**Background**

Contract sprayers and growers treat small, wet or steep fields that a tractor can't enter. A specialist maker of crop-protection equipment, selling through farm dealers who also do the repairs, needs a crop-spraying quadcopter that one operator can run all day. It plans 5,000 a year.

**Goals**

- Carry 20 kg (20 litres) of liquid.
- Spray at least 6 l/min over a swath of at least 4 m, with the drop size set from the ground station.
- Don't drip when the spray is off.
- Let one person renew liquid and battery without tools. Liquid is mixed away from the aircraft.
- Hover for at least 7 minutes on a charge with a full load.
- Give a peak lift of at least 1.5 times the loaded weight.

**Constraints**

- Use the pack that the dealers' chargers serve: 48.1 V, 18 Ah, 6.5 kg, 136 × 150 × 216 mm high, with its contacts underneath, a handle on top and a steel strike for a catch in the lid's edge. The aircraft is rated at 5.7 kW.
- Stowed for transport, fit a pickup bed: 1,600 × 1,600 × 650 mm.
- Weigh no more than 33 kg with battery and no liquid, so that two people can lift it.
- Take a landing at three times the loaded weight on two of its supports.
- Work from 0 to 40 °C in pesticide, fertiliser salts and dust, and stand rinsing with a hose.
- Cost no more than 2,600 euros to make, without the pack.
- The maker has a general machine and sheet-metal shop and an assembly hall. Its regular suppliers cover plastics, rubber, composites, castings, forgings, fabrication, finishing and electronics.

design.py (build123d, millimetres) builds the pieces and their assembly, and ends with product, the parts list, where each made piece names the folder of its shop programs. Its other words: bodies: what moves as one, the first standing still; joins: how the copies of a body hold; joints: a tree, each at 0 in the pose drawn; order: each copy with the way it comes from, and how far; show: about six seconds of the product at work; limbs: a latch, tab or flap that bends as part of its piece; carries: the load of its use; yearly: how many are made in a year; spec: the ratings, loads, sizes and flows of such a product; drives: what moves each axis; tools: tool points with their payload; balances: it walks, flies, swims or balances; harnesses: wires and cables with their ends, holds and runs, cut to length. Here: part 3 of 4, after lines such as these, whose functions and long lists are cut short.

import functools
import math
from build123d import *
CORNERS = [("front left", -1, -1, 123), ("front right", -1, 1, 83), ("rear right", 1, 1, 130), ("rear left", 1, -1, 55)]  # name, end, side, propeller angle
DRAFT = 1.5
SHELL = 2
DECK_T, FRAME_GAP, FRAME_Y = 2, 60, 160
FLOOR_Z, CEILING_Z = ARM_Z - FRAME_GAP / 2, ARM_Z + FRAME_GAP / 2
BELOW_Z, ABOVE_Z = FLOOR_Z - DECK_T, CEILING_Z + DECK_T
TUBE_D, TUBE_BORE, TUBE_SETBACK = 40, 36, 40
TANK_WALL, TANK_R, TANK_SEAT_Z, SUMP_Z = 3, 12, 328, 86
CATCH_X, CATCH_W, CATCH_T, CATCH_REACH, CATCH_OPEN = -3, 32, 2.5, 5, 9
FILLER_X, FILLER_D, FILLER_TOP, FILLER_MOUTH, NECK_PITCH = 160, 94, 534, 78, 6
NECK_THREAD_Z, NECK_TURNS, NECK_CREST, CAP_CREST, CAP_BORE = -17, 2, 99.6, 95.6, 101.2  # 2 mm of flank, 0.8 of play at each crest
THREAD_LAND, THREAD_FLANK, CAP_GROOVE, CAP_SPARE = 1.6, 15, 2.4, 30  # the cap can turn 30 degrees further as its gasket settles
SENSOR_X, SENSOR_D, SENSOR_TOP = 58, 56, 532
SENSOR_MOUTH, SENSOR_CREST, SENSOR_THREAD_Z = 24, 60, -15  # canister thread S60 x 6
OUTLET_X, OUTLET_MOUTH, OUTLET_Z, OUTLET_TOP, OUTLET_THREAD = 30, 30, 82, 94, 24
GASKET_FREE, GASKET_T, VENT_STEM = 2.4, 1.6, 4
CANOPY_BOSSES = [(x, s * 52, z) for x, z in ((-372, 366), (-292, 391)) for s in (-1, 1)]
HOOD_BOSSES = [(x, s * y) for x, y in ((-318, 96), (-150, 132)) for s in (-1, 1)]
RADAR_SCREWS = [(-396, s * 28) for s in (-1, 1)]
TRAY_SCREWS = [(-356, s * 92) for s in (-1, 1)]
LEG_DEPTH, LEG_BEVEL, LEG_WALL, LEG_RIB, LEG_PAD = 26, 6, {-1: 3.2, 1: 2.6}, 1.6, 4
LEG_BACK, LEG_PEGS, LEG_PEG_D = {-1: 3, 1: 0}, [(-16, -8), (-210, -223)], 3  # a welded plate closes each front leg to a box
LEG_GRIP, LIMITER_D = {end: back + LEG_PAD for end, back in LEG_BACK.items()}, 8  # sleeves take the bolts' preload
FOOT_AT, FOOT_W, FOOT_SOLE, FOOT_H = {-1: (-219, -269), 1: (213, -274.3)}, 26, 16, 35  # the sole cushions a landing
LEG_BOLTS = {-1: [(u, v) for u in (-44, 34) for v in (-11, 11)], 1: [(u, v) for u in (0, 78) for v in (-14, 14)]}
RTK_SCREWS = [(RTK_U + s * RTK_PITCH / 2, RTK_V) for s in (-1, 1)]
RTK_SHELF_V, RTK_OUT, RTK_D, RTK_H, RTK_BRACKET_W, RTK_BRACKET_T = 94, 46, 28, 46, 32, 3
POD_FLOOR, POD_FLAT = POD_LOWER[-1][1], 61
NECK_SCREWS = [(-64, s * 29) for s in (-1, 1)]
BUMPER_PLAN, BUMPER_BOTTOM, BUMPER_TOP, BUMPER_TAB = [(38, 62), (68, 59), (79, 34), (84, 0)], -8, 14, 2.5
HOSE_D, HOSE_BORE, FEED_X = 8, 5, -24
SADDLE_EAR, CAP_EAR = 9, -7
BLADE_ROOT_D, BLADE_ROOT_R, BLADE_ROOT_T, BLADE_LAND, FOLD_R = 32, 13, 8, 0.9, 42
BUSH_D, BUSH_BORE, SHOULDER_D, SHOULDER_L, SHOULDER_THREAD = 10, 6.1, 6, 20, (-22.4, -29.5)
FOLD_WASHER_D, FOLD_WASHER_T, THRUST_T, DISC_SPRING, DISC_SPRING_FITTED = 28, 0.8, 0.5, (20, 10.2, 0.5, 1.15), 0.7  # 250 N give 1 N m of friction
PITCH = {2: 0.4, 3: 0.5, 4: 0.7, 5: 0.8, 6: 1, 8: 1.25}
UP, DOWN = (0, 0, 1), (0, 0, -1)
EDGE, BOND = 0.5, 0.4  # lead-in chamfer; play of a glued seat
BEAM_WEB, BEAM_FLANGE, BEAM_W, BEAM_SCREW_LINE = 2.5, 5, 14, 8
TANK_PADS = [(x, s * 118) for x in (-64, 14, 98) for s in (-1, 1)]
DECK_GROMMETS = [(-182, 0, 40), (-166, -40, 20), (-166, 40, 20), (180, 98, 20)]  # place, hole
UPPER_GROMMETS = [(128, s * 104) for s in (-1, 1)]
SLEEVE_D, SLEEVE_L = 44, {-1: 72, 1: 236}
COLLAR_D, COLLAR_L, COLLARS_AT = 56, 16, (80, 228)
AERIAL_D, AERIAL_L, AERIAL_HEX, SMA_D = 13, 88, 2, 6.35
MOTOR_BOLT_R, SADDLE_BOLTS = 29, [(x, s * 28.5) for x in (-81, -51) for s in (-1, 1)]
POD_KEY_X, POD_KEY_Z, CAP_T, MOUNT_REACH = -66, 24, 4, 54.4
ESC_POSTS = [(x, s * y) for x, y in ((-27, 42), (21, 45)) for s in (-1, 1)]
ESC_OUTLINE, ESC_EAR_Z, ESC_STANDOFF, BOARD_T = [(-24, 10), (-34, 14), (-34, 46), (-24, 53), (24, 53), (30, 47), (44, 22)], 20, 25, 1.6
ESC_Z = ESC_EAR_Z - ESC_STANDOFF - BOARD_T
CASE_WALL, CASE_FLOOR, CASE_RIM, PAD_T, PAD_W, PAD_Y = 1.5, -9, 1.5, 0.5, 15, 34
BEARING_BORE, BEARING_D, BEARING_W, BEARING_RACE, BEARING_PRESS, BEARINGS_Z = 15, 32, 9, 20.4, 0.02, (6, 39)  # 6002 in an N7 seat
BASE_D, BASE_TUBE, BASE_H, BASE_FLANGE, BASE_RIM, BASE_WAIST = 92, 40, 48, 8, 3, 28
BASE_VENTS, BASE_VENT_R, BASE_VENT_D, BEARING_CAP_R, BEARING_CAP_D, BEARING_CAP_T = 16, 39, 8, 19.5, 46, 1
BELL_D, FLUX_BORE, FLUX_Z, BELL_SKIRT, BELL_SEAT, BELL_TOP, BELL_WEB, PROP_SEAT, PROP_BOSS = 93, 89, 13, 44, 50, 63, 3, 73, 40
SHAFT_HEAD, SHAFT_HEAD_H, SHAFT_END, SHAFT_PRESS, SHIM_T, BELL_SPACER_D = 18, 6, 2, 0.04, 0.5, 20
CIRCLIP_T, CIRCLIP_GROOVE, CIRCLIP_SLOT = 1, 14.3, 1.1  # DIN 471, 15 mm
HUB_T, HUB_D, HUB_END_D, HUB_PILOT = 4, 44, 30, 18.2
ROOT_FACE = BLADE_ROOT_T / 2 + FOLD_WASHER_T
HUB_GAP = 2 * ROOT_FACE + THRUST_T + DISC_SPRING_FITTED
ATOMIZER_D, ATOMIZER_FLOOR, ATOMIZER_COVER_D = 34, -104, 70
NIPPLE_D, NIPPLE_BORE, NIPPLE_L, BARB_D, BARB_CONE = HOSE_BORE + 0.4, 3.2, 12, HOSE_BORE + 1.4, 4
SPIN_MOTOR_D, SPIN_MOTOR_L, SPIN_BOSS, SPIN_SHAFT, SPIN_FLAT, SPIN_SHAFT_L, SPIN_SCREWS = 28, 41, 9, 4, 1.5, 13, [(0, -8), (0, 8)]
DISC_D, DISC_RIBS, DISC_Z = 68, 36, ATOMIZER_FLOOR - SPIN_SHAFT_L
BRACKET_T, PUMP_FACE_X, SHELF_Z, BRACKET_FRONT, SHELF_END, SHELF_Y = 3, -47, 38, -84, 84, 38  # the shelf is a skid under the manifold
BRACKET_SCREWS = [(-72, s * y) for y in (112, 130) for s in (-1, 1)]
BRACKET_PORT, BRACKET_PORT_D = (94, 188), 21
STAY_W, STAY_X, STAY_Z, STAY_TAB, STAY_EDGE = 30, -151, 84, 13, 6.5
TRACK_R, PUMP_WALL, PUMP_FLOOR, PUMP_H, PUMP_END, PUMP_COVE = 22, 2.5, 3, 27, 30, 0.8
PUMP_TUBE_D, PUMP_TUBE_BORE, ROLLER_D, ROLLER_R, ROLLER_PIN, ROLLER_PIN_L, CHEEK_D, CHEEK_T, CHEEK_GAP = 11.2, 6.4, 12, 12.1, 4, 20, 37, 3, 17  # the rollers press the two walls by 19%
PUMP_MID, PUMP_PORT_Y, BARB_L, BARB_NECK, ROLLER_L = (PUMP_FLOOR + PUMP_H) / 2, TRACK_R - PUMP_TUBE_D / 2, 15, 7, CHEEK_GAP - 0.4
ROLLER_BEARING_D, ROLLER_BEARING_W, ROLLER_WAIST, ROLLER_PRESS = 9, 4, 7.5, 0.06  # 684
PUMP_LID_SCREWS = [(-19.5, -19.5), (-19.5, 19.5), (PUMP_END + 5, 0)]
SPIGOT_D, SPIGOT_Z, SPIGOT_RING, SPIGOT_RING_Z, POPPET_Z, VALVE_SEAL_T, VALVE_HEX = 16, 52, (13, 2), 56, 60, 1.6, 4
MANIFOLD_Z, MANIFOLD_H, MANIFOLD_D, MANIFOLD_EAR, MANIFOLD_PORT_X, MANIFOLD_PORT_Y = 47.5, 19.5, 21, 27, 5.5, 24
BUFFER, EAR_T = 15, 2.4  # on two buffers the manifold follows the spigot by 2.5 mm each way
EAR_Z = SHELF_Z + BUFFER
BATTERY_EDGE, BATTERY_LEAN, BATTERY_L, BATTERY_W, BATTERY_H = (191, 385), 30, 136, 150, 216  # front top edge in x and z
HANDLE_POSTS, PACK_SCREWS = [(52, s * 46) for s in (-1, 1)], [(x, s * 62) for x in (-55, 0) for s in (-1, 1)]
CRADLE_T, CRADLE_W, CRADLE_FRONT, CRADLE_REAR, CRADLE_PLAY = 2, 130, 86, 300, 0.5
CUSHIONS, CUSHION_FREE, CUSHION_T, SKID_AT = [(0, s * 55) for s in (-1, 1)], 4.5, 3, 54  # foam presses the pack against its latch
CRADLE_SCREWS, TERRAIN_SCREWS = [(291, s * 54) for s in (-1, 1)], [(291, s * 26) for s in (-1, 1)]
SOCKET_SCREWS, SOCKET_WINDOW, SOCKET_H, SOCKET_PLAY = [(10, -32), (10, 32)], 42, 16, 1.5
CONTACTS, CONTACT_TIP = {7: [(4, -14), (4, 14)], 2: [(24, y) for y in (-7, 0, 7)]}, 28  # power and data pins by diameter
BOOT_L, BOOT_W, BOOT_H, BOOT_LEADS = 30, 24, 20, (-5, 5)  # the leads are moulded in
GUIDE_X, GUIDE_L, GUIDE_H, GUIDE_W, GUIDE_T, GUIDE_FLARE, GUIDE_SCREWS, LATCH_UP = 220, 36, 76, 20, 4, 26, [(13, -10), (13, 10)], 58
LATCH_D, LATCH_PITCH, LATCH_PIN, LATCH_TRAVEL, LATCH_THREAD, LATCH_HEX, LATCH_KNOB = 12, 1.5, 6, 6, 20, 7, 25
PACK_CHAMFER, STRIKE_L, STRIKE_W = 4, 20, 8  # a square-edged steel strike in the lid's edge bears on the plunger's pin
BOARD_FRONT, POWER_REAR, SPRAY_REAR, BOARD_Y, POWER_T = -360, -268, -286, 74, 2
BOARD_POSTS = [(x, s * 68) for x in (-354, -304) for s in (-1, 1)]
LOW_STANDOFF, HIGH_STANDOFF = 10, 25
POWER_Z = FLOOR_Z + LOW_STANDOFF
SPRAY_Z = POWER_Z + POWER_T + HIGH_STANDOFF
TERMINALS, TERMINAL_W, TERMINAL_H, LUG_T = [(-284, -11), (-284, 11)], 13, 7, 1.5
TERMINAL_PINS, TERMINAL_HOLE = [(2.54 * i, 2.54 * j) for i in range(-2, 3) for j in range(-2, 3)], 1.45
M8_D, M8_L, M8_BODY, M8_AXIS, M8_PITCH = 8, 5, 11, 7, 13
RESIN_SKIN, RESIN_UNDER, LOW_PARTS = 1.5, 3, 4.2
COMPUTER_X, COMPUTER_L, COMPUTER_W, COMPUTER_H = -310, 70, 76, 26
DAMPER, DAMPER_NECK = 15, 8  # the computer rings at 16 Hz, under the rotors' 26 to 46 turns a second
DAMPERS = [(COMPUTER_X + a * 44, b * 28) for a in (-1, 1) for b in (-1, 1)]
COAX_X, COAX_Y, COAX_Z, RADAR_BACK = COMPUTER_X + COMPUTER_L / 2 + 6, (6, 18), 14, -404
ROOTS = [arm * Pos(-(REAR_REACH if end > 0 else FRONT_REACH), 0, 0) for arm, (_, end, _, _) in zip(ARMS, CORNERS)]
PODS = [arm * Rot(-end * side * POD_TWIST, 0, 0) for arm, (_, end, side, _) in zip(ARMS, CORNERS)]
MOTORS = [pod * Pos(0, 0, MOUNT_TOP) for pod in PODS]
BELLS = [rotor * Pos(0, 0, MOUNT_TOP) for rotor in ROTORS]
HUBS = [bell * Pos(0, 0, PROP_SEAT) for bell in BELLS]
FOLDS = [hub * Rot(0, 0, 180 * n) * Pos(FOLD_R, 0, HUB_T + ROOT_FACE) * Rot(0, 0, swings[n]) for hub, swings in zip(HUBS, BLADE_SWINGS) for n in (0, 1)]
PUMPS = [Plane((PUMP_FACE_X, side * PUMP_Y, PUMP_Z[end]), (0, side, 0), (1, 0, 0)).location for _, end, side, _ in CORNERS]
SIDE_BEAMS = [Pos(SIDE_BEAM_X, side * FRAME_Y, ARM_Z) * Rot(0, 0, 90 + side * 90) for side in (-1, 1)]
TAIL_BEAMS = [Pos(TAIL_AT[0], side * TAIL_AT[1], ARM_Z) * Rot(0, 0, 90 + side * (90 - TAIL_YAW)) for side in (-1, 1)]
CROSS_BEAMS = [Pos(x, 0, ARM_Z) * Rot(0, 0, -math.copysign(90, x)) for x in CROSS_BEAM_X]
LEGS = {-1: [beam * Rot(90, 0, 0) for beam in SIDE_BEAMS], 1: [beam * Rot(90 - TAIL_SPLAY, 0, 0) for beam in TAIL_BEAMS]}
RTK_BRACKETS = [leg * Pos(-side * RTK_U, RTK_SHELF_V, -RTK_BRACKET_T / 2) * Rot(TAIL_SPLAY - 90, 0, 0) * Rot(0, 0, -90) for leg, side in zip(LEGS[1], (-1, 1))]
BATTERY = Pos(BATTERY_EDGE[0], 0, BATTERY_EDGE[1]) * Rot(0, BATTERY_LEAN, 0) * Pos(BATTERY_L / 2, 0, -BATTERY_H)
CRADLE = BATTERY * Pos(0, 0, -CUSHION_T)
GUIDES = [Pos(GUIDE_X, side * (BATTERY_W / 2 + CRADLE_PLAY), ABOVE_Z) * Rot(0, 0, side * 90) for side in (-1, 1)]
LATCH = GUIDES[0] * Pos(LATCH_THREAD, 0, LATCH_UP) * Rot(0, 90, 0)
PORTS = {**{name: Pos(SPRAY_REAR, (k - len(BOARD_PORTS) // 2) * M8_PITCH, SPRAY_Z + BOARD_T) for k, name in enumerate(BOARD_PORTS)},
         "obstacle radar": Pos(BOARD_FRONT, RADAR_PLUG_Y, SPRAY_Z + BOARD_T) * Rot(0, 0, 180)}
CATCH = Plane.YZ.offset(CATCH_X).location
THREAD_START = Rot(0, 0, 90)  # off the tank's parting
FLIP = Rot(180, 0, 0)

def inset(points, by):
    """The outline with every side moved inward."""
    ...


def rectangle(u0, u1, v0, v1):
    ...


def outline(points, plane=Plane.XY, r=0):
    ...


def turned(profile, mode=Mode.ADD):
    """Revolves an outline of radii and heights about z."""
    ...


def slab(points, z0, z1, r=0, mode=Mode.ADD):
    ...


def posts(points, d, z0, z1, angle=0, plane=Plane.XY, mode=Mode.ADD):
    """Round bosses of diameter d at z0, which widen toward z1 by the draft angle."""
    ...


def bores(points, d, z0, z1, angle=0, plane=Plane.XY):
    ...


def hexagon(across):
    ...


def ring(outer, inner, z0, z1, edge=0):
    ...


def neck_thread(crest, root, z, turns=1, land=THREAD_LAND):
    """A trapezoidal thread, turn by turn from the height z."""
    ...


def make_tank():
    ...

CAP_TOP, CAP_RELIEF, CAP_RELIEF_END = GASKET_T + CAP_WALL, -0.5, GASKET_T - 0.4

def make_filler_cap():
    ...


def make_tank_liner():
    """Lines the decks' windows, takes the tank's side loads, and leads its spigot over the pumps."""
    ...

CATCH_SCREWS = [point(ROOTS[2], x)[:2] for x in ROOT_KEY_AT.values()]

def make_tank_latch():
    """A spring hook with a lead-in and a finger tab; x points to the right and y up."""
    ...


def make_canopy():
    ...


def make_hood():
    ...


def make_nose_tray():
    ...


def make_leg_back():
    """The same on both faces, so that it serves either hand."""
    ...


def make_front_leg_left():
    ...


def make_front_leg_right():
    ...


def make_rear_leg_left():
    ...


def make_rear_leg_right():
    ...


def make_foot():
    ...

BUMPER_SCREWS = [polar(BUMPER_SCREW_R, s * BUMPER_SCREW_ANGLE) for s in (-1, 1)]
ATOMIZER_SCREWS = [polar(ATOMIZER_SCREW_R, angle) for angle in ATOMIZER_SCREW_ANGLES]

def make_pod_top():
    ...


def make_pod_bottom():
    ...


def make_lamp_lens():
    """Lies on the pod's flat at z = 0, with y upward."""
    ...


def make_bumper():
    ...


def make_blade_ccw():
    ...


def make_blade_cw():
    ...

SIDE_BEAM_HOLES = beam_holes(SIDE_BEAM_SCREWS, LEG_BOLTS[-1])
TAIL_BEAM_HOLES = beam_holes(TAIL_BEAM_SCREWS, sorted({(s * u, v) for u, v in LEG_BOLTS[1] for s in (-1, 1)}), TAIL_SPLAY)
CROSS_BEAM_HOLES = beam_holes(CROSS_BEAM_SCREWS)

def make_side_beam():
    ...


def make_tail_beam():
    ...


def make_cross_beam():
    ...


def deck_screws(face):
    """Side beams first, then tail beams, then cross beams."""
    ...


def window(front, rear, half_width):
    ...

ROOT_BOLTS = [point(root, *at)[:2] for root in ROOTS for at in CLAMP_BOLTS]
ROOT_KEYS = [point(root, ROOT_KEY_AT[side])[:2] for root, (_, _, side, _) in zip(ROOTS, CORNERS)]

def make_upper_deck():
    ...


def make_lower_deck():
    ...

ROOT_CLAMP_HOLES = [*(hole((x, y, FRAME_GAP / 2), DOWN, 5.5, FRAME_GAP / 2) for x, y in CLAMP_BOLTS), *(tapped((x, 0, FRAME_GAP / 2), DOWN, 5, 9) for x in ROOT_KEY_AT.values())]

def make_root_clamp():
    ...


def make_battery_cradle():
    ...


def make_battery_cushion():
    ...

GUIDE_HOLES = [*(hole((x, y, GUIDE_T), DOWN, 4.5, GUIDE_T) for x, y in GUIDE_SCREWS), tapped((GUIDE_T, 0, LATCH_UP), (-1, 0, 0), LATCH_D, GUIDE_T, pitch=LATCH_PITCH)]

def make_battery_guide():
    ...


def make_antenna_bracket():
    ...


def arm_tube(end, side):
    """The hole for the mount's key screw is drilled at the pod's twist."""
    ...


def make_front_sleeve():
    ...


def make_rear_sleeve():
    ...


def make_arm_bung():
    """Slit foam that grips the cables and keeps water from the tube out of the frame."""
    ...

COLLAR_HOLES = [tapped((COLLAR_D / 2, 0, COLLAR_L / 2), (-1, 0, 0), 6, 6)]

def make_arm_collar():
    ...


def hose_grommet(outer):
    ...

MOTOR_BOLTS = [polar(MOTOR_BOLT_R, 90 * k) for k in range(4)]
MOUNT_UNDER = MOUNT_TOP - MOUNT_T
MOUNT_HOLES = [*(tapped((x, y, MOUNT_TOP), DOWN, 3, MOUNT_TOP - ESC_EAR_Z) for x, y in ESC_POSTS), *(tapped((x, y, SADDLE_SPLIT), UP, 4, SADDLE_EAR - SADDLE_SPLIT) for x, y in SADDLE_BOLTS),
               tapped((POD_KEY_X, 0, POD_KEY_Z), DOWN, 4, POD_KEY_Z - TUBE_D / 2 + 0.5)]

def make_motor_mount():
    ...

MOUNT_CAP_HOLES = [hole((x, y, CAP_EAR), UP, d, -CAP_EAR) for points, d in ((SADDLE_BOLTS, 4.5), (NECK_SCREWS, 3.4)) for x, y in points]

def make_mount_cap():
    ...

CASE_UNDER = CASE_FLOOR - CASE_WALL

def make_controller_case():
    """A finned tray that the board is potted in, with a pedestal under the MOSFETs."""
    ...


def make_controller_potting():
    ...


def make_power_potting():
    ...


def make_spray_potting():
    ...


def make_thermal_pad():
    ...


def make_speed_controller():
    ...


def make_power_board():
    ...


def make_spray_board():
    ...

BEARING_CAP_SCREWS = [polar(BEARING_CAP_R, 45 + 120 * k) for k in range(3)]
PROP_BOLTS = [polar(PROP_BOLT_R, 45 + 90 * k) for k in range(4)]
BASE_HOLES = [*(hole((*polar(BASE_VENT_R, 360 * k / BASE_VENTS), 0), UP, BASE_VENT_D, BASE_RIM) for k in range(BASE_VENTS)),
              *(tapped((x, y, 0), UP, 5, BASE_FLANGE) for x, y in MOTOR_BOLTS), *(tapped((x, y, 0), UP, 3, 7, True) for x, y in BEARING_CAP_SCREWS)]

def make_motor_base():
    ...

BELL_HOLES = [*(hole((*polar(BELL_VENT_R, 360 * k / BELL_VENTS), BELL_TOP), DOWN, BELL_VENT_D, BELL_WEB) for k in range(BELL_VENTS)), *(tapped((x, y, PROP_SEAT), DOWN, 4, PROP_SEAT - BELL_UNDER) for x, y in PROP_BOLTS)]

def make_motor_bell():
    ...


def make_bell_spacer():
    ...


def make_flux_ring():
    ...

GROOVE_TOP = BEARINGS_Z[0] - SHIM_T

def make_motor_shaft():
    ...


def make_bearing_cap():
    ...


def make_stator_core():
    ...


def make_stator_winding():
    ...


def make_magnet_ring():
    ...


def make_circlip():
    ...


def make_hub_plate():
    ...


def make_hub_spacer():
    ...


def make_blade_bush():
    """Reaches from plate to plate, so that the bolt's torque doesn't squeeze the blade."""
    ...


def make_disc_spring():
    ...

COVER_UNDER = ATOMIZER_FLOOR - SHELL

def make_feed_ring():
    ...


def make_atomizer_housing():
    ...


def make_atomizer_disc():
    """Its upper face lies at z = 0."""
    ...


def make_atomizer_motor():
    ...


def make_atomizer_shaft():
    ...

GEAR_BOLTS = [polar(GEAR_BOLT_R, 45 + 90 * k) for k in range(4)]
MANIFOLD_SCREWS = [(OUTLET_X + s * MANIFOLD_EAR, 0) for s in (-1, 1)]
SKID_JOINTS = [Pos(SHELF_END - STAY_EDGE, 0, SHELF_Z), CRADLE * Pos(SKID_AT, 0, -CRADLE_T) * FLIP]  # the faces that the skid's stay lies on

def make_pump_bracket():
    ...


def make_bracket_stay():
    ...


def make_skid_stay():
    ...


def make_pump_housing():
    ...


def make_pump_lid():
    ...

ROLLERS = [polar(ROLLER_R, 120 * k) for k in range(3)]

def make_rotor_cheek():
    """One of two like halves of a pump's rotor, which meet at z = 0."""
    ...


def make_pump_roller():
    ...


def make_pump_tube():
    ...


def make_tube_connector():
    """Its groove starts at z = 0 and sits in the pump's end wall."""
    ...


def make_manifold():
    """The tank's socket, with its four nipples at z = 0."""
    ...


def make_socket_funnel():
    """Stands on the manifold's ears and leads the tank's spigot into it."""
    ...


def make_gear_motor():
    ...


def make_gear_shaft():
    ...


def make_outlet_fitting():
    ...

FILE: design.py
def make_outlet_valve():
    seat, top = OUTLET_Z - VALVE_SEAL_T, OUTLET_TOP + 27
    with BuildPart() as valve:
        slab(hexagon(32), seat - VALVE_HEX, seat)
        posts([(0, 0)], OUTLET_THREAD, seat, OUTLET_TOP)
        add(ring(SPIGOT_D, 0, SPIGOT_Z, seat, EDGE))
        add(ring(20, 0, SUMP_Z, top, EDGE))
        add(ring(SPIGOT_D + 1, SPIGOT_RING[0], SPIGOT_RING_Z - 1.3, SPIGOT_RING_Z + 1.3), mode=Mode.SUBTRACT)
        bores([(0, 0)], 10, SPIGOT_Z, top - 2)
        for plane in (Plane.XZ, Plane.YZ):  # strainer windows
            bores([(0, OUTLET_TOP + z) for z in (4, 12, 20)], 6, -11, 11, plane=plane)
        posts([(0, 0)], 4, POPPET_Z, top - 2)  # poppet stem, held open
    return valve.part


def make_buffer():
    with BuildPart() as buffer:
        posts([(0, 0)], BUFFER, 0, BUFFER)
        for z in (0, BUFFER - 5.5):
            bores([(0, 0)], 4, z, z + 5.5)
    return buffer.part


def make_hose_clip():
    """Sits behind the barb of a nipple whose tip is at z = 0."""
    top = -BARB_CONE - 0.5
    with BuildPart() as clip:
        posts([(0, 0)], HOSE_D + 1, top - 5, top)
        slab(window(0, HOSE_D / 2 + 3, 2), top - 5, top, 0.8)  # the ear
        slab(window(HOSE_D / 2 + 0.6, HOSE_D / 2 + 2.5, 1.5), top - 5, top, 0.4, Mode.SUBTRACT)
        bores([(0, 0)], NIPPLE_D, top - 5, top)
    return clip.part


def make_contents_sensor():
    with BuildPart() as sensor:
        posts([(0, 0)], SENSOR_D + 13, -20, 18, -5)
        fillet(sensor.edges().sort_by(Axis.Z)[-1], 9)
        bores([(0, 0)], SENSOR_CREST + 1, -20, GASKET_T)
        add(THREAD_START * neck_thread(SENSOR_D + 1, SENSOR_CREST + 2, SENSOR_THREAD_Z - THREAD_LAND - 0.5))
        for angle in (3, 35):  # its button and its lamp
            posts([(0, 8)], 8, SENSOR_D / 2, SENSOR_D / 2 + 5.5, plane=Plane.XZ.rotated((0, 0, angle)))
        posts([(0, 0)], 8, SUMP_Z + 16 - SENSOR_TOP, GASKET_T)  # probe
    return sensor.part


def make_vent():
    with BuildPart() as vent:
        turned([(0, GASKET_T - 1.6), (7, GASKET_T - 0.5), (7, GASKET_T), (VENT_STEM / 2, GASKET_T), (VENT_STEM / 2, CAP_TOP), (2.7, CAP_TOP), (1.5, CAP_TOP + 1.5), (0, CAP_TOP + 1.5)])
    return vent.part


def socket_outline(grow=0):
    return inset(window(SOCKET_SCREWS[0][0] - 26, SOCKET_SCREWS[0][0] + 26, 39), -grow)


def make_battery():
    pin = (BATTERY.inverse() * LATCH).position
    with BuildPart() as pack:
        slab(window(-BATTERY_L / 2, BATTERY_L / 2, BATTERY_W / 2), 0, BATTERY_H, 10)
        chamfer(pack.faces().filter_by(Axis.Z).edges(), PACK_CHAMFER)
        slab(socket_outline(SOCKET_PLAY), 0, SOCKET_H - CUSHION_T + SOCKET_PLAY, 3, Mode.SUBTRACT)
        for d, points in CONTACTS.items():
            bores(points, d + 2 * SOCKET_PLAY, 0, CONTACT_TIP - CUSHION_T)
        slab(window(-4, 44, 52), BATTERY_H - 14, BATTERY_H, 8, Mode.SUBTRACT)  # room for the fingers
        bores(HANDLE_POSTS, 6, BATTERY_H - 12, BATTERY_H)
        posts([(-36, -30)], 22, BATTERY_H, BATTERY_H + 2)  # power button
        posts([(-36, y) for y in (6, 18, 30, 42)], 6, BATTERY_H, BATTERY_H + 1)  # charge lamps
        bores(PACK_SCREWS, 8, BATTERY_H - 4, BATTERY_H)  # the lid's sunk screws
        posts(PACK_SCREWS, 5.5, BATTERY_H - 4, BATTERY_H - 2, -20)
        strike = rectangle(pin.X - STRIKE_L / 2, pin.X + STRIKE_L / 2, -BATTERY_W / 2, STRIKE_W - BATTERY_W / 2)
        slab(strike, BATTERY_H - PACK_CHAMFER, pin.Z - LATCH_PIN / 2)
        ramp = [(-BATTERY_W / 2, 0), (LATCH_TRAVEL + 1 - BATTERY_W / 2, 0), (-BATTERY_W / 2, 30)]  # pushes the plunger back
        extrude(outline(ramp, Plane.YZ.offset(pin.X)), LATCH_PIN, both=True, mode=Mode.SUBTRACT)
    return pack.part


def make_battery_handle():
    with BuildPart() as handle:
        slab(window(30, 60, 62), 8, 28)
        fillet(handle.edges(), 8)
        posts(HANDLE_POSTS, 12, 0, 14)
        posts(HANDLE_POSTS, 6, -10, 0)
    return handle.part


def make_battery_socket():
    socket_x = SOCKET_SCREWS[0][0]
    with BuildPart() as socket:
        slab(socket_outline(), 0, SOCKET_H, 3)
        chamfer(socket.edges().group_by(Axis.Z)[-1], 2)
        for d, points in CONTACTS.items():
            posts(points, d, SOCKET_H, CONTACT_TIP)
        bores(SOCKET_SCREWS, 4, 0, 9)
        slab(window(socket_x - BOOT_L / 2, socket_x + BOOT_L / 2, BOOT_W / 2), -BOOT_H, 0, 4)
    return socket.part


def make_stud_terminal():
    with BuildPart() as terminal:
        slab(window(-TERMINAL_W / 2, TERMINAL_W / 2, TERMINAL_W / 2), 0, TERMINAL_H, 1)
        posts([(0, 0)], 6, 0, TERMINAL_H + 10)
        posts(TERMINAL_PINS, TERMINAL_HOLE + 0.03, -POWER_T - 1, 0)
    return terminal.part


def make_terminal_boot():
    """Pushed over the nut, which stands on z = 0; the lug leaves toward +x."""
    skirt = LOW_PARTS + RESIN_SKIN - TERMINAL_H - LUG_T
    with BuildPart() as boot:
        slab(window(-8.5, 16, 8.5), skirt, 11, 3)
        fillet(boot.edges().group_by(Axis.Z)[-1], 2)
        slab(window(-7, 16, 7), skirt, 5.4, mode=Mode.SUBTRACT)
        slab(window(6, 16, 7), skirt, 9.8, mode=Mode.SUBTRACT)
        bores([(0, 0)], 9, 0, 9.5)
    return boot.part


def make_board_socket():
    """Stands on the board with its face on the board's edge, x = 0."""
    with BuildPart() as socket:
        slab(window(-M8_BODY, 0, M8_BODY / 2), 0, M8_AXIS + M8_BODY / 2)
        chamfer(socket.edges().filter_by(Axis.X).group_by(Axis.Z)[-1], 2)
        posts([(0, M8_AXIS)], M8_D, 0, M8_L + RESIN_SKIN, plane=Plane.YZ)
    return socket.part


def make_latch_body():
    with BuildPart() as body:
        posts([(0, 0)], LATCH_D, -LATCH_THREAD, 0)
        slab(hexagon(14), 0, LATCH_HEX)
        bores([(0, 0)], LATCH_PIN + 0.06, -LATCH_THREAD, LATCH_HEX)
    return body.part


def make_latch_pin():
    tip, r = -LATCH_THREAD - LATCH_TRAVEL, LATCH_KNOB / 2
    with BuildPart() as pin:
        turned([(0, tip), (LATCH_PIN / 2 - 0.3, tip), (LATCH_PIN / 2, tip + 0.3), (LATCH_PIN / 2, LATCH_HEX), (7.5, LATCH_HEX), (7.5, 15), (r, 21), (r, 25), (7, 31), (0, 31)])
    return pin.part


def make_flight_computer():
    with BuildPart() as case:
        slab(window(COMPUTER_X - 52, COMPUTER_X + 52, COMPUTER_W / 2), 0, 2, 6)
        slab(window(COMPUTER_X - COMPUTER_L / 2, COMPUTER_X + COMPUTER_L / 2, COMPUTER_W / 2), 2, COMPUTER_H, 6)
        for k in range(-4, 5):
            slab(rectangle(COMPUTER_X - 28, COMPUTER_X + 28, 7 * k - 1, 7 * k + 1), COMPUTER_H, COMPUTER_H + 4)
        bores(DAMPERS, DAMPER_NECK, 0, 2)
        posts([(s * y, COAX_Z) for y in COAX_Y for s in (-1, 1)], SMA_D, COMPUTER_X, COAX_X, plane=Plane.YZ)  # SMA sockets
    return case.part


def make_damper():
    """A hollow ball, with a groove at each end for a 2 mm plate."""
    with BuildPart() as damper:
        with Locations((0, 0, DAMPER / 2)):
            Sphere(DAMPER / 2)
        with Locations((0, 0, -DECK_T), (0, 0, DAMPER)):
            add(grommet(DAMPER_NECK, 5))
        with Locations((0, 0, DAMPER / 2)):
            Sphere(DAMPER / 2 - 1, mode=Mode.SUBTRACT)
        bores([(0, 0)], 5, 0, DAMPER)
    return damper.part


def make_obstacle_radar():
    with BuildPart() as radar:
        slab(window(RADAR_BACK - 20, RADAR_BACK, 36), 0, 50, 5)
        slab(window(RADAR_BACK - 10, RADAR_BACK + 15, 36), 0, 8, 4)
        bores(RADAR_SCREWS, 4, 0, 8)
    return radar.part


def make_terrain_radar():
    x = TERRAIN_SCREWS[0][0]
    with BuildPart() as radar:
        slab(window(x - 9, x + 27, 38), -22, 0, 8)
        fillet(radar.edges().group_by(Axis.Z)[0], 5)
        bores(TERRAIN_SCREWS, 4, -9, 0)
    return radar.part


def make_rtk_antenna():
    with BuildPart() as antenna:
        posts([(0, 0)], RTK_D, 0, RTK_H, -1)
        fillet(antenna.edges().sort_by(Axis.Z)[-1], 3)
        posts([(0, 0)], 8, -8, 0)
    return antenna.part


def make_aerial_socket():
    with BuildPart() as socket:
        posts([(0, 0)], 6, -6, 0)
        slab(hexagon(9), 0, AERIAL_HEX)
        posts([(0, 0)], SMA_D, AERIAL_HEX, AERIAL_HEX + 7)  # SMA, 1/4-36
    return socket.part

def make_link_aerial():
    with BuildPart() as aerial:
        turned([(0, AERIAL_HEX), (AERIAL_D / 2 + 2, AERIAL_HEX), (AERIAL_D / 2 + 2, 14), (AERIAL_D / 2, 20), (AERIAL_D / 2 - 1, AERIAL_L), (0, AERIAL_L)])
        fillet(aerial.edges().sort_by(Axis.Z)[-1], 3)
        bores([(0, 0)], SMA_D, AERIAL_HEX, AERIAL_HEX + 8)
    return aerial.part


def grommet(d, bore, t=DECK_T, lip=None):
    with BuildPart() as part:
        posts([(0, 0)], d, 0, t)
        for z in (-2, t):
            posts([(0, 0)], lip or 2 * d - bore, z, z + 2)
        bores([(0, 0)], bore, -2, t + 2)
    return part.part


def make_tank_pad():
    with BuildPart() as pad:
        posts([(0, 0)], 20, 0, ABOVE_Z - TANK_SEAT_Z, -8.3)
    return pad.part


def make_spigot_ring():
    bore, cord = SPIGOT_RING
    with BuildPart() as seal:
        Torus((bore + cord) / 2, cord / 2)
    return seal.part


# Standard fasteners

HEADS = {"ISO4762": {2: (3.8, 2, 1.5), 3: (5.5, 3, 2.5), 4: (7, 4, 3), 5: (8.5, 5, 4)}, "ISO7380": {3: (5.7, 1.65, 2), 4: (7.6, 2.2, 2.5), 5: (9.5, 2.75, 3), 6: (10.5, 3.3, 4)},
         "ISO10642": {3: (6.72, 1.86, 2)}, "TAPPING": {2.9: (5.5, 2.4, 1.8), 3.5: (6.6, 2.9, 2.2)}, "ISO4026": {6: (6, 2, 3)}}  # diameter, height, socket
NUTS = {"ISO10511": {3: (5.5, 2.4, 4), 4: (7, 3.2, 5), 5: (8, 4.7, 6.2), 6: (10, 5.2, 7)}, "DIN985": {5: (8, 3.2, 5)}, "ISO4035": {8: (13, 4, 4), 12: (18, 6, 6)}}  # across flats, hexagon, over all
WASHERS = {5: (5.3, 10, 1), 6: (6.4, 12, 1.6)}  # ISO 7089: bore, outside, thickness


@functools.cache
def fastener(name):
    standard, size = name.split()
    d, *length = (float(v) for v in size.lstrip("M").split("x"))
    with BuildPart() as part:
        if standard in NUTS:
            across, body, height = NUTS[standard][d]
            slab(hexagon(across), 0, body)
            posts([(0, 0)], 0.92 * across, 0, height)
            bores([(0, 0)], d, 0, height)
        else:
            head, high, socket = HEADS[standard][d]
            r, tip = head / 2, -length[0]
            shank = [(0, tip), (0.1 * d, tip), (d / 2, tip + 0.8 * d)] if standard == "TAPPING" else [(0, tip), (0.38 * d, tip), (d / 2, tip + 0.12 * d)]
            crown = {"ISO4762": [(d / 2, 0), (r, 0), (r, 0.9 * high), (0.9 * r, high)], "ISO7380": [(d / 2, 0), (r, 0), (r, 0.15 * high), (0.9 * r, 0.4 * high), (0.42 * r, high)],
                     "TAPPING": [(d / 2, 0), (r, 0), (r, 0.58 * high), (0.66 * r, high)], "ISO10642": [(d / 2, -high), (r, 0)], "ISO4026": [(r, 0)]}[standard]
            top = crown[-1][1]
            turned([*shank, *crown, (0, top)])
            slab(hexagon(socket), top - 0.55 * high, top, mode=Mode.SUBTRACT)
    return part.part


def washer(size):
    bore, outside, t = WASHERS[size]
    return ring(outside, bore, 0, t)


def make_blade_bolt():
    """ISO 7379 shoulder screw, with the underside of its head at z = 0."""
    with BuildPart() as bolt:
        add(ring(10, 0, 0, 4.5, 0.3))
        slab(hexagon(3), 2.1, 4.5, mode=Mode.SUBTRACT)
        for d, z0, z1 in ((SHOULDER_D, 0, -SHOULDER_L), (3.86, -SHOULDER_L, SHOULDER_THREAD[0]), (5, *SHOULDER_THREAD)):
            posts([(0, 0)], d, z0, z1)
    return bolt.part


def standoff(length, stud=6):
    with BuildPart() as pillar:
        slab(hexagon(5.5), 0, length)
        bores([(0, 0)], 3, length - 8 if stud else 0, length)
        if stud:
            posts([(0, 0)], 3, -stud, 0)
    return pillar.part


def each(places, *moves):
    """Every place followed by every move."""
    return [place * move for place in places for move in moves or [Location()]]


def spots(points, z, turn=Location()):
    return [Pos(p[0], p[1], z) * turn for p in points]


def copies(piece, places, *moves):
    return [place * piece for place in each(places, *moves)]


def leg_spots(end, points, z, turn=Location()):
    return [leg * Pos(-side * u, v, z) * turn for leg, side in zip(LEGS[end], (-1, 1)) for u, v in points]


ALONG_ARM = Rot(0, 90, 0)
LENSES = [Rot(0, 0, 90 + s * 90) * Pos(0, -POD_FLAT, 0) * Rot(90 - DRAFT, 0, 0) for s in (-1, 1)]
AERIALS = each(ROOTS[2:], Pos(COLLARS_AT[1], 0, -COLLAR_D / 2) * FLIP)
NIPPLES = [[Plane((OUTLET_X + end * MANIFOLD_PORT_X, side * MANIFOLD_PORT_Y, MANIFOLD_Z), UP, (0, side, 0)).location,
            *(pump * Pos(PUMP_END + BARB_L, upper * side * PUMP_PORT_Y, PUMP_MID) * ALONG_ARM for upper in (-1, 1)), pod * Pos(FEED_X, 0, ATOMIZER_FLOOR + NIPPLE_L) * Rot(0, 0, 180)]
           for pump, pod, (_, end, side, _) in zip(PUMPS, PODS, CORNERS)]  # tips on the manifold, the pump's inlet and outlet, and the atomizer
COMPUTER_Z = ABOVE_Z + DAMPER
GASKET_FACES = (GASKET_T - GASKET_FREE) / 2, (GASKET_T + GASKET_FREE) / 2  # before the cap squeezes it

if __name__ == "__main__":
    guide_spots = each(GUIDES, *spots(GUIDE_SCREWS, 0))
    assembly = Compound(children=[
        Pos(0, 0, BELOW_Z) * make_lower_deck(),  # Lower deck-1
        Pos(0, 0, CEILING_Z) * make_upper_deck(),  # Upper deck-1
        *copies(make_side_beam(), [SIDE_BEAMS[0], SIDE_BEAMS[1] * Rot(0, 180, 0)]),  # Side beam
        *copies(make_tail_beam(), TAIL_BEAMS),  # Tail beam
        *copies(make_cross_beam(), CROSS_BEAMS),  # Cross beam
        *copies(fastener("ISO7380 M4x8"), spots(deck_screws(1)[:-2], ABOVE_Z)),  # Upper deck screw
        *copies(fastener("ISO7380 M4x8"), spots(deck_screws(-1)[:-2], BELOW_Z, FLIP)),  # Lower deck screw
        make_battery_cradle(),  # Battery cradle-1
        *copies(fastener("ISO7380 M4x10"), spots(deck_screws(-1)[-2:] + CRADLE_SCREWS, BELOW_Z - CRADLE_T, FLIP)),  # Cradle screw
        *copies(fastener("ISO10511 M4"), spots(CRADLE_SCREWS, FLOOR_Z)),  # Cradle nut
        *copies(make_battery_guide(), GUIDES),  # Battery guide
        *copies(fastener("ISO4762 M4x14"), guide_spots, Pos(0, 0, GUIDE_T)),  # Guide screw
        *copies(fastener("ISO10511 M4"), guide_spots, Pos(0, 0, -DECK_T) * FLIP),  # Guide nut
        LATCH * make_latch_body(),  # Index plunger body-1
        LATCH * make_latch_pin(),  # Index plunger pin-1
        LATCH * Pos(0, 0, GUIDE_T - LATCH_THREAD) * fastener("ISO4035 M12x1.5"),  # Plunger nut-1
        LEGS[-1][0] * make_front_leg_left(),  # Front leg left-1
        LEGS[-1][1] * make_front_leg_right(),  # Front leg right-1
        LEGS[1][0] * make_rear_leg_left(),  # Rear leg left-1
        LEGS[1][1] * make_rear_leg_right(),  # Rear leg right-1
        *copies(make_leg_back(), [leg * Pos(0, 0, LEG_BACK[-1] / 2) * Rot(0, turn, 0) for leg, turn in zip(LEGS[-1], (0, 180))]),  # Front leg back
        *copies(ring(LIMITER_D, 5.2, 0, LEG_GRIP[-1]), leg_spots(-1, LEG_BOLTS[-1], 0)),  # Front leg sleeve
        *copies(ring(LIMITER_D, 5.2, 0, LEG_GRIP[1]), leg_spots(1, LEG_BOLTS[1], 0)),  # Rear leg sleeve
        *copies(washer(5), [p for end in LEGS for p in leg_spots(end, LEG_BOLTS[end], LEG_GRIP[end])]),  # Leg washer
        *copies(fastener("ISO7380 M5x20"), leg_spots(-1, LEG_BOLTS[-1], LEG_GRIP[-1] + WASHERS[5][2])),  # Front leg bolt
        *copies(fastener("ISO7380 M5x16"), leg_spots(1, LEG_BOLTS[1], LEG_GRIP[1] + WASHERS[5][2])),  # Rear leg bolt
        *copies(fastener("ISO10511 M5"), [p for end in LEGS for p in leg_spots(end, LEG_BOLTS[end], -BEAM_WEB, FLIP)]),  # Leg nut
        *copies(make_foot(), [p for end in LEGS for p in leg_spots(end, [FOOT_AT[end]], LEG_DEPTH / 2, Rot(-90, 0, 0))], Pos(0, 0, -FOOT_SOLE)),  # Foot
        *copies(make_antenna_bracket(), RTK_BRACKETS),  # Antenna bracket
        *copies(fastener("TAPPING 3.5x13"), leg_spots(1, RTK_SCREWS, -RTK_BRACKET_T, FLIP)),  # Antenna screw
        *copies(make_rtk_antenna(), RTK_BRACKETS, Pos(RTK_OUT, 0, RTK_BRACKET_T / 2)),  # RTK antenna
        *copies(fastener("ISO4035 M8x1"), RTK_BRACKETS, Pos(RTK_OUT, 0, -RTK_BRACKET_T / 2) * FLIP),  # Antenna nut
        *copies(make_root_clamp(), ROOTS, FLIP, Location()),  # Root clamp
        *copies(fastener("ISO4762 M5x70"), spots(ROOT_BOLTS, ABOVE_Z)),  # Root bolt
        *copies(fastener("DIN985 M5"), spots(ROOT_BOLTS, BELOW_Z, FLIP)),  # Root nut
        *copies(fastener("ISO7380 M5x14"), spots(ROOT_KEYS, BELOW_Z, FLIP)),  # Root key screw
        ROOTS[0] * arm_tube(-1, -1),  # Front left arm tube-1
        ROOTS[1] * arm_tube(-1, 1),  # Front right arm tube-1
        ROOTS[2] * arm_tube(1, 1),  # Rear right arm tube-1
        ROOTS[3] * arm_tube(1, -1),  # Rear left arm tube-1
        *copies(make_arm_bung(), ROOTS),  # Arm bung
        *copies(make_front_sleeve(), ROOTS[:2]),  # Front sleeve
        *copies(make_rear_sleeve(), ROOTS[2:]),  # Rear sleeve
        *copies(make_arm_collar(), ROOTS[2:], *(Pos(x - COLLAR_L / 2, 0, 0) * ALONG_ARM for x in COLLARS_AT)),  # Arm collar
        *copies(fastener("ISO4026 M6x6"), ROOTS[2:], Pos(COLLARS_AT[0], 0, -COLLAR_D / 2) * FLIP),  # Collar screw
        *copies(make_aerial_socket(), AERIALS),  # Aerial socket
        *copies(make_link_aerial(), AERIALS),  # Link aerial
        *copies(hose_grommet(TUBE_D), ROOTS[:2]),  # Front hose grommet
        *copies(hose_grommet(SLEEVE_D), ROOTS[2:]),  # Rear hose grommet
        *copies(make_motor_mount(), PODS),  # Motor mount
        *copies(make_mount_cap(), PODS),  # Mount cap
        *copies(fastener("ISO4762 M4x16"), PODS, *spots(SADDLE_BOLTS, CAP_EAR, FLIP)),  # Mount screw
        *copies(fastener("ISO7380 M4x6"), PODS, Pos(POD_KEY_X, 0, POD_KEY_Z)),  # Mount key screw
        *copies(make_motor_base(), MOTORS),  # Motor base
        *copies(fastener("ISO7380 M5x12"), PODS, *spots(MOTOR_BOLTS, MOUNT_UNDER, FLIP)),  # Motor screw
        *copies(make_stator_core(), MOTORS),  # Stator core
        *copies(make_stator_winding(), MOTORS),  # Stator winding
        *copies(ring(BEARING_D, BEARING_RACE + 0.6, 0, BEARING_W, 0.3), MOTORS, *(Pos(0, 0, z) for z in BEARINGS_Z)),  # Bearing outer ring
        *copies(ring(BEARING_RACE, BEARING_BORE, 0, BEARING_W), MOTORS, *(Pos(0, 0, z) for z in BEARINGS_Z)),  # Bearing inner ring
        *copies(make_bearing_cap(), MOTORS, Pos(0, 0, -BEARING_CAP_T)),  # Bearing cap
        *copies(fastener("ISO7380 M3x6"), MOTORS, *spots(BEARING_CAP_SCREWS, -BEARING_CAP_T, FLIP)),  # Bearing cap screw
        *copies(make_motor_bell(), BELLS),  # Motor bell
        *copies(make_flux_ring(), BELLS, Pos(0, 0, FLUX_Z)),  # Flux ring
        *copies(make_magnet_ring(), BELLS),  # Magnet ring
        *copies(make_motor_shaft(), BELLS),  # Motor shaft
        *copies(make_bell_spacer(), BELLS, Pos(0, 0, BASE_H)),  # Bell spacer
        *copies(ring(21, BEARING_BORE + 0.1, 0, SHIM_T), BELLS, Pos(0, 0, GROOVE_TOP)),  # Shaft shim
        *copies(make_circlip(), BELLS, Pos(0, 0, GROOVE_TOP - CIRCLIP_T)),  # Shaft circlip
        *copies(make_hub_plate(), HUBS, Location(), Pos(0, 0, HUB_T + HUB_GAP)),  # Hub plate
        *copies(make_hub_spacer(), HUBS, Pos(0, 0, HUB_T)),  # Hub spacer
        *copies(fastener("ISO4762 M4x30"), HUBS, *spots(PROP_BOLTS, 2 * HUB_T + HUB_GAP)),  # Hub screw
        *copies(make_blade_cw(), FOLDS[0:2] + FOLDS[4:6]),  # Clockwise blade
        *copies(make_blade_ccw(), FOLDS[2:4] + FOLDS[6:8]),  # Anticlockwise blade
        *copies(make_blade_bush(), FOLDS, Pos(0, 0, -ROOT_FACE)),  # Blade bush
        *copies(ring(FOLD_WASHER_D, BUSH_D + 0.2, 0, FOLD_WASHER_T), FOLDS, Pos(0, 0, -ROOT_FACE), Pos(0, 0, BLADE_ROOT_T / 2)),  # Friction washer
        *copies(ring(FOLD_WASHER_D, BUSH_D + 0.2, 0, THRUST_T), FOLDS, Pos(0, 0, ROOT_FACE)),  # Thrust washer
        *copies(make_disc_spring(), FOLDS, Pos(0, 0, ROOT_FACE + THRUST_T)),  # Disc spring
        *copies(washer(6), FOLDS, Pos(0, 0, HUB_GAP + HUB_T - ROOT_FACE)),  # Blade bolt washer
        *copies(make_blade_bolt(), FOLDS, Pos(0, 0, HUB_GAP + HUB_T - ROOT_FACE + WASHERS[6][2])),  # Blade bolt
        *copies(washer(5), FOLDS, Pos(0, 0, -ROOT_FACE - HUB_T) * FLIP),  # Blade nut washer
        *copies(fastener("ISO10511 M5"), FOLDS, Pos(0, 0, -ROOT_FACE - HUB_T - WASHERS[5][2]) * FLIP),  # Blade nut
        *copies(standoff(ESC_STANDOFF), PODS, *spots(ESC_POSTS, ESC_EAR_Z, FLIP)),  # Controller standoff
        *copies(make_speed_controller(), PODS, Pos(0, 0, ESC_Z)),  # Speed controller board
        *copies(make_thermal_pad(), PODS, Pos(0, 0, ESC_Z - PAD_T)),  # Thermal pad
        *copies(make_controller_case(), PODS),  # Controller heat sink case
        *copies(make_controller_potting(), PODS, Pos(0, 0, ESC_Z)),  # Controller potting
        *copies(fastener("ISO7380 M3x10"), PODS, *spots(ESC_POSTS, CASE_UNDER, FLIP)),  # Controller screw
        *copies(make_pod_top(), PODS),  # Pod top
        *copies(make_pod_bottom(), PODS),  # Pod bottom
        *copies(make_bumper(), PODS),  # Pod bumper
        *copies(make_lamp_lens(), PODS, *LENSES),  # Lamp lens
        *copies(fastener("TAPPING 2.9x25"), PODS, *spots(NECK_SCREWS, CAP_EAR - SHELL, FLIP)),  # Neck screw
        *copies(fastener("TAPPING 2.9x13"), PODS, *spots(BUMPER_SCREWS, BUMPER_BOTTOM - SHELL, FLIP)),  # Bumper screw
        *copies(make_atomizer_housing(), PODS),  # Atomizer housing
        *copies(make_feed_ring(), PODS),  # Feed ring
        *copies(fastener("TAPPING 2.9x13"), PODS, *spots(ATOMIZER_SCREWS, POD_FLOOR + SHELL)),  # Atomizer screw
        *copies(make_atomizer_motor(), PODS, Pos(0, 0, ATOMIZER_FLOOR)),  # Atomizer motor
        *copies(make_atomizer_shaft(), PODS, Pos(0, 0, ATOMIZER_FLOOR)),  # Atomizer shaft
        *copies(fastener("ISO7380 M3x6"), PODS, *spots(SPIN_SCREWS, COVER_UNDER, FLIP)),  # Atomizer motor screw
        *copies(make_atomizer_disc(), PODS, Pos(0, 0, DISC_Z)),  # Atomizer disc
        *copies(fastener("ISO4762 M2x6"), PODS, Pos(0, 0, DISC_Z - SHELL) * FLIP),  # Disc screw
        make_pump_bracket(),  # Pump bracket-1
        *copies(fastener("ISO7380 M4x12"), spots(BRACKET_SCREWS, FLOOR_Z)),  # Bracket screw
        *copies(fastener("ISO10511 M4"), spots(BRACKET_SCREWS, BELOW_Z - BRACKET_T, FLIP)),  # Bracket nut
        make_bracket_stay(),  # Bracket stay-1
        *copies(fastener("ISO7380 M4x12"), [Pos(STAY_X, 0, FLOOR_Z), Pos(PUMP_FACE_X, 0, STAY_Z) * ALONG_ARM]),  # Stay screw
        *copies(fastener("ISO10511 M4"), [Pos(STAY_X, 0, BELOW_Z - BRACKET_T), Pos(PUMP_FACE_X - 2 * BRACKET_T, 0, STAY_Z) * ALONG_ARM], FLIP),  # Stay nut
        make_skid_stay(),  # Skid stay-1
        SKID_JOINTS[0] * Pos(0, 0, -BRACKET_T) * FLIP * fastener("ISO7380 M4x12"),  # Skid screw-1
        SKID_JOINTS[1] * Pos(0, 0, -CRADLE_T) * ring(4, 0, 0, 12),  # Skid stud-1
        *copies(fastener("ISO10511 M4"), SKID_JOINTS, Pos(0, 0, BRACKET_T)),  # Skid nut
        *copies(make_gear_motor(), PUMPS, Pos(0, 0, -BRACKET_T)),  # Pump motor
        *copies(make_gear_shaft(), PUMPS, Pos(0, 0, -BRACKET_T)),  # Pump shaft
        *copies(make_pump_housing(), PUMPS),  # Pump housing
        *copies(fastener("ISO10642 M3x12"), PUMPS, *spots(GEAR_BOLTS, PUMP_FLOOR)),  # Pump screw
        *copies(make_rotor_cheek(), PUMPS, Pos(0, 0, PUMP_MID) * FLIP, Pos(0, 0, PUMP_MID)),  # Pump rotor cheek
        *copies(make_pump_roller(), PUMPS, *spots(ROLLERS, PUMP_MID - ROLLER_L / 2)),  # Pump roller
        *copies(ring(ROLLER_BEARING_D, ROLLER_PIN, 0, ROLLER_BEARING_W), PUMPS, *spots(ROLLERS, PUMP_MID - ROLLER_L / 2), *spots(ROLLERS, PUMP_MID + ROLLER_L / 2, FLIP)),  # Roller bearing
        *copies(ring(ROLLER_PIN, 0, 0, ROLLER_PIN_L, 0.4), PUMPS, *spots(ROLLERS, PUMP_MID - ROLLER_PIN_L / 2)),  # Roller pin
        *copies(make_pump_tube(), PUMPS, Pos(0, 0, PUMP_MID)),  # Pump tube
        *copies(make_tube_connector(), PUMPS, *(Pos(PUMP_END, s * PUMP_PORT_Y, PUMP_MID) * ALONG_ARM for s in (-1, 1))),  # Tube connector
        *copies(make_pump_lid(), PUMPS, Pos(0, 0, PUMP_H)),  # Pump lid
        *copies(fastener("TAPPING 2.9x9.5"), PUMPS, *spots(PUMP_LID_SCREWS, PUMP_H + SHELL)),  # Pump lid screw
        *copies(make_buffer(), spots(MANIFOLD_SCREWS, SHELF_Z)),  # Manifold buffer
        *copies(fastener("ISO7380 M4x8"), spots(MANIFOLD_SCREWS, SHELF_Z - BRACKET_T, FLIP)),  # Buffer screw
        Pos(OUTLET_X, 0, MANIFOLD_Z) * make_manifold(),  # Manifold-1
        Pos(OUTLET_X, 0, EAR_Z + EAR_T) * make_socket_funnel(),  # Socket funnel-1
        *copies(fastener("ISO7380 M4x8"), spots(MANIFOLD_SCREWS, EAR_Z + EAR_T + SHELL)),  # Manifold screw
        *copies(make_hose_clip(), [tip for tips in NIPPLES for tip in tips]),  # Hose clip
        *copies(make_tank_pad(), spots(TANK_PADS, ABOVE_Z, FLIP)),  # Tank pad
        make_tank_liner(),  # Tank liner-1
        *copies(fastener("ISO7380 M4x10"), spots(deck_screws(1)[-2:], ABOVE_Z + SHELL)),  # Liner screw
        CATCH * make_tank_latch(),  # Tank latch-1
        *copies(fastener("ISO7380 M5x12"), spots(CATCH_SCREWS, ABOVE_Z + CATCH_T)),  # Latch screw
        make_tank(),  # Tank-1
        Pos(OUTLET_X, 0, 0) * make_outlet_fitting(),  # Outlet fitting-1
        Pos(OUTLET_X, 0, 0) * make_outlet_valve(),  # Outlet valve-1
        Pos(OUTLET_X, 0, OUTLET_Z - VALVE_SEAL_T) * ring(30, OUTLET_THREAD, 0, 2),  # Valve seal-1
        Pos(OUTLET_X, 0, SPIGOT_RING_Z) * make_spigot_ring(),  # Spigot O-ring-1
        Pos(FILLER_X, 0, FILLER_TOP) * make_filler_cap(),  # Filler cap-1
        Pos(FILLER_X, 0, FILLER_TOP) * ring(CAP_BORE, FILLER_MOUTH - 2, *GASKET_FACES),  # Cap gasket-1
        Pos(FILLER_X, 0, FILLER_TOP) * make_vent(),  # Cap vent-1
        Pos(SENSOR_X, 0, SENSOR_TOP) * make_contents_sensor(),  # Contents sensor-1
        Pos(SENSOR_X, 0, SENSOR_TOP) * ring(SENSOR_CREST + 1, SENSOR_D - 18, *GASKET_FACES),  # Sensor gasket-1
        BATTERY * make_battery(),  # Battery-1
        BATTERY * Pos(0, 0, BATTERY_H) * make_battery_handle(),  # Battery handle-1
        *copies(make_battery_cushion(), [CRADLE], *spots(CUSHIONS, 0)),  # Battery cushion
        CRADLE * make_battery_socket(),  # Battery socket-1
        *copies(fastener("ISO7380 M4x10"), [CRADLE], *spots(SOCKET_SCREWS, -CRADLE_T, FLIP)),  # Socket screw
        *copies(standoff(LOW_STANDOFF), spots(BOARD_POSTS, FLOOR_Z)),  # Low standoff
        *copies(fastener("ISO10511 M3"), spots(BOARD_POSTS, BELOW_Z, FLIP)),  # Standoff nut
        Pos(0, 0, POWER_Z) * make_power_board(),  # Power board-1
        *copies(make_stud_terminal(), spots(TERMINALS, POWER_Z + POWER_T)),  # Stud terminal
        *copies(fastener("ISO10511 M6"), spots(TERMINALS, POWER_Z + POWER_T + TERMINAL_H + LUG_T)),  # Terminal nut
        *copies(make_terminal_boot(), spots(TERMINALS, POWER_Z + POWER_T + TERMINAL_H + LUG_T)),  # Terminal boot
        Pos(0, 0, POWER_Z) * make_power_potting(),  # Power board potting-1
        *copies(standoff(HIGH_STANDOFF), spots(BOARD_POSTS, POWER_Z + POWER_T)),  # High standoff
        Pos(0, 0, SPRAY_Z) * make_spray_board(),  # Spray board-1
        *copies(make_board_socket(), PORTS.values()),  # Board socket
        Pos(0, 0, SPRAY_Z) * make_spray_potting(),  # Spray board potting-1
        *copies(fastener("ISO7380 M3x6"), spots(BOARD_POSTS, SPRAY_Z + BOARD_T)),  # Board screw
        *copies(grommet(40, 32), spots(DECK_GROMMETS[:1], BELOW_Z)),  # Large grommet
        *copies(grommet(20, 16), spots(DECK_GROMMETS[1:], BELOW_Z) + spots(UPPER_GROMMETS, CEILING_Z)),  # Small grommet
        Pos(PUMP_FACE_X - BRACKET_T, *BRACKET_PORT) * ALONG_ARM * grommet(BRACKET_PORT_D, 17, BRACKET_T, 23),  # Bracket grommet-1
        *copies(make_damper(), spots(DAMPERS, ABOVE_Z)),  # Damper
        Pos(0, 0, COMPUTER_Z) * make_flight_computer(),  # Flight computer-1
        Pos(0, 0, FLOOR_Z) * make_obstacle_radar(),  # Obstacle radar-1
        Pos(0, 0, BELOW_Z - CRADLE_T) * make_terrain_radar(),  # Terrain radar-1
        *copies(fastener("ISO7380 M4x10"), spots(RADAR_SCREWS, BELOW_Z - SHELL, FLIP) + spots(TERRAIN_SCREWS, FLOOR_Z)),  # Radar screw
        make_nose_tray(),  # Nose tray-1
        *copies(fastener("ISO7380 M4x10"), spots(TRAY_SCREWS, BELOW_Z - SHELL, FLIP)),  # Tray screw
        *copies(fastener("ISO10511 M4"), spots(TRAY_SCREWS, FLOOR_Z)),  # Tray nut
        make_hood(),  # Hood-1
        *copies(ring(4, 3, -4, 0), spots(HOOD_BOSSES, ABOVE_Z, FLIP)),  # Hood insert
        *copies(fastener("ISO7380 M3x6"), spots(HOOD_BOSSES, CEILING_Z, FLIP)),  # Hood screw
        make_canopy(),  # Canopy-1
        *copies(fastener("TAPPING 2.9x9.5"), [Pos(x, y, z - SHELL) * FLIP for x, y, z in CANOPY_BOSSES]),  # Canopy screw
    ])


# Pieces

def thread(d, pitch, start, end, male=False):
    return {"male": male, "d": d, "pitch": pitch, "from": list(start), "to": list(end)}


def threads(points, d, z0, z1, male=False, pitch=None):
    return [thread(d, pitch or PITCH[d], (p[0], p[1], z0), (p[0], p[1], z1), male) for p in points]


def made(folder, material, finish, holes=(), **more):
    taps = [thread(h["tap"], h["pitch"], h["at"], Vector(*h["at"]) + Vector(*h["along"]) * h["tap_depth"]) for h in holes if "tap" in h]
    return {"folder": folder, "material": material, "finish": finish, **({"threads": taps} if taps else {}), **more}


def bought(name, material, finish, grams, **more):
    return {"bought": name, "material": material, "finish": finish, "grams": grams, **more}


def pillar(length, grams):
    return bought(f"male-female hexagon standoff M3 x {length} + 6, 5.5 across flats, aluminium", "aluminium", "aluminium", grams, threads=threads(AXIS, 3, 0, -6, True) + threads(AXIS, 3, length, length - 8))


AXIS = [(0, 0)]
ALLOY, SHEET, PROFILE, NYLON = "aluminium 6061-T6", "aluminium 5052-H32", "aluminium 6063-T6", "PA6-GF30"
ANODISED, RED, BLACK, GREY, WHITE = "#1d2024 anodised", "#d0142c plastic", "#1b1e22 plastic", "#343c44 plastic", "#f1eeee plastic"
STATOR = "wound frameless stator 82 x 25, 24 teeth, 80 rpm/V, 48 V, 5.7 N m"
SPIN_MOTOR = "sealed brushless motor 28 x 41 with driver and M8 socket, 48 V, 120 W, 16000 rpm, 0.07 N m"
GEAR_MOTOR = "brushless planetary gear motor 32 mm with reversing Hall driver and lip seal, 48 V, 30 W, 9:1, 670 rpm, 0.35 N m"
PACK = "lithium polymer battery pack 13S in a hard case, 48.1 V, 18 Ah, with switch, precharge, fuse, protection, thermistor and CAN gauge"
PLUNGER = "index plunger M12x1.5, pin 6, travel 6, no rest position"
RESIN = "two-part polyurethane potting resin, clear"
STAINLESS = {"material": "stainless steel A2", "finish": "stainless steel"}

STANDARD = {
    "ISO7380 M3x6": ["Bearing cap screw", "Atomizer motor screw", "Board screw", "Hood screw"], "ISO7380 M3x10": ["Controller screw"], "ISO7380 M4x6": ["Mount key screw"],
    "ISO7380 M4x8": ["Upper deck screw", "Lower deck screw", "Buffer screw", "Manifold screw"], "ISO7380 M4x10": ["Cradle screw", "Socket screw", "Radar screw", "Tray screw", "Liner screw"],
    "ISO7380 M4x12": ["Bracket screw", "Stay screw", "Skid screw"], "ISO7380 M5x12": ["Motor screw", "Latch screw"], "ISO7380 M5x14": ["Root key screw"], "ISO7380 M5x16": ["Rear leg bolt"], "ISO7380 M5x20": ["Front leg bolt"],
    "ISO4762 M2x6": ["Disc screw"], "ISO4762 M4x14": ["Guide screw"], "ISO4762 M4x16": ["Mount screw"], "ISO4762 M4x30": ["Hub screw"], "ISO4762 M5x70": ["Root bolt"],
    "ISO10642 M3x12": ["Pump screw"], "ISO4026 M6x6": ["Collar screw"], "TAPPING 2.9x9.5": ["Pump lid screw", "Canopy screw"], "TAPPING 2.9x13": ["Bumper screw", "Atomizer screw"],
    "TAPPING 2.9x25": ["Neck screw"], "TAPPING 3.5x13": ["Antenna screw"], "ISO10511 M3": ["Standoff nut"], "ISO10511 M4": ["Cradle nut", "Guide nut", "Bracket nut", "Stay nut", "Skid nut", "Tray nut"],
    "ISO10511 M5": ["Leg nut", "Blade nut"], "ISO10511 M6": ["Terminal nut"], "ISO4035 M8x1": ["Antenna nut"], "ISO4035 M12x1.5": ["Plunger nut"],
    "ISO7089 M5": ["Leg washer", "Blade nut washer"], "ISO7089 M6": ["Blade bolt washer"], "ISO2338 4x20": ["Roller pin"], "INSERT M3x4": ["Hood insert"], "STUD M4x12": ["Skid stud"],
    "BEARING 6002": ["Bearing outer ring", "Bearing inner ring"], "BEARING 684": ["Roller bearing"], "FOOT 20x11": ["Tank pad"]}
PIECES = {
    "Lower deck": made("lower_deck", ALLOY, ANODISED), "Upper deck": made("upper_deck", ALLOY, ANODISED),
    "Side beam": made("side_beam", PROFILE, ANODISED, SIDE_BEAM_HOLES), "Tail beam": made("tail_beam", PROFILE, ANODISED, TAIL_BEAM_HOLES),
    "Cross beam": made("cross_beam", PROFILE, ANODISED, CROSS_BEAM_HOLES), "Root clamp": made("root_clamp", ALLOY, ANODISED, ROOT_CLAMP_HOLES),
    "Battery cradle": made("battery_cradle", SHEET, ANODISED), "Battery guide": made("battery_guide", SHEET, ANODISED, GUIDE_HOLES),
    "Antenna bracket": made("antenna_bracket", SHEET, ANODISED), "Pump bracket": made("pump_bracket", SHEET, ANODISED), "Bracket stay": made("bracket_stay", SHEET, ANODISED),
    **{f"{end.title()} leg {side}": made(f"{end}_leg_{side}", NYLON, BLACK) for end in ("front", "rear") for side in ("left", "right")},
    "Front leg back": made("front_leg_back", NYLON, BLACK), "Foot": made("foot", "rubber EPDM", "black rubber"), "Skid stay": made("skid_stay", SHEET, ANODISED),
    "Front sleeve": made("front_sleeve", ALLOY, ANODISED), "Rear sleeve": made("rear_sleeve", ALLOY, ANODISED), "Arm collar": made("arm_collar", ALLOY, ANODISED, COLLAR_HOLES),
    "Motor mount": made("motor_mount", "aluminium A380", "#1d2024 paint", MOUNT_HOLES), "Mount cap": made("mount_cap", ALLOY, ANODISED, MOUNT_CAP_HOLES),
    "Motor base": made("motor_base", ALLOY, ANODISED, BASE_HOLES), "Motor bell": made("motor_bell", ALLOY, "#d0142c anodised", BELL_HOLES),
    "Flux ring": made("flux_ring", "mild steel S235", "zinc steel"), "Motor shaft": made("motor_shaft", "stainless steel 420", "stainless steel"),
    "Bell spacer": made("bell_spacer", ALLOY, "aluminium"), "Bearing cap": made("bearing_cap", SHEET, ANODISED),
    "Hub plate": made("hub_plate", ALLOY, ANODISED), "Hub spacer": made("hub_spacer", ALLOY, ANODISED), "Blade bush": made("blade_bush", "stainless steel 303", "stainless steel"),
    "Clockwise blade": made("blade_cw", NYLON, "#c9c8cf plastic"), "Anticlockwise blade": made("blade_ccw", NYLON, "#c9c8cf plastic"),
    "Controller heat sink case": made("controller_case", "aluminium A380", "#1d2024 paint"),
    "Speed controller board": made("speed_controller", "FR4", BLACK), "Power board": made("power_board", "FR4", BLACK), "Spray board": made("spray_board", "FR4", BLACK),
    **{f"{name} potting": bought(RESIN, "polyurethane resin", "clear", grams) for name, grams in (("Controller", 48), ("Power board", 95), ("Spray board", 88))},
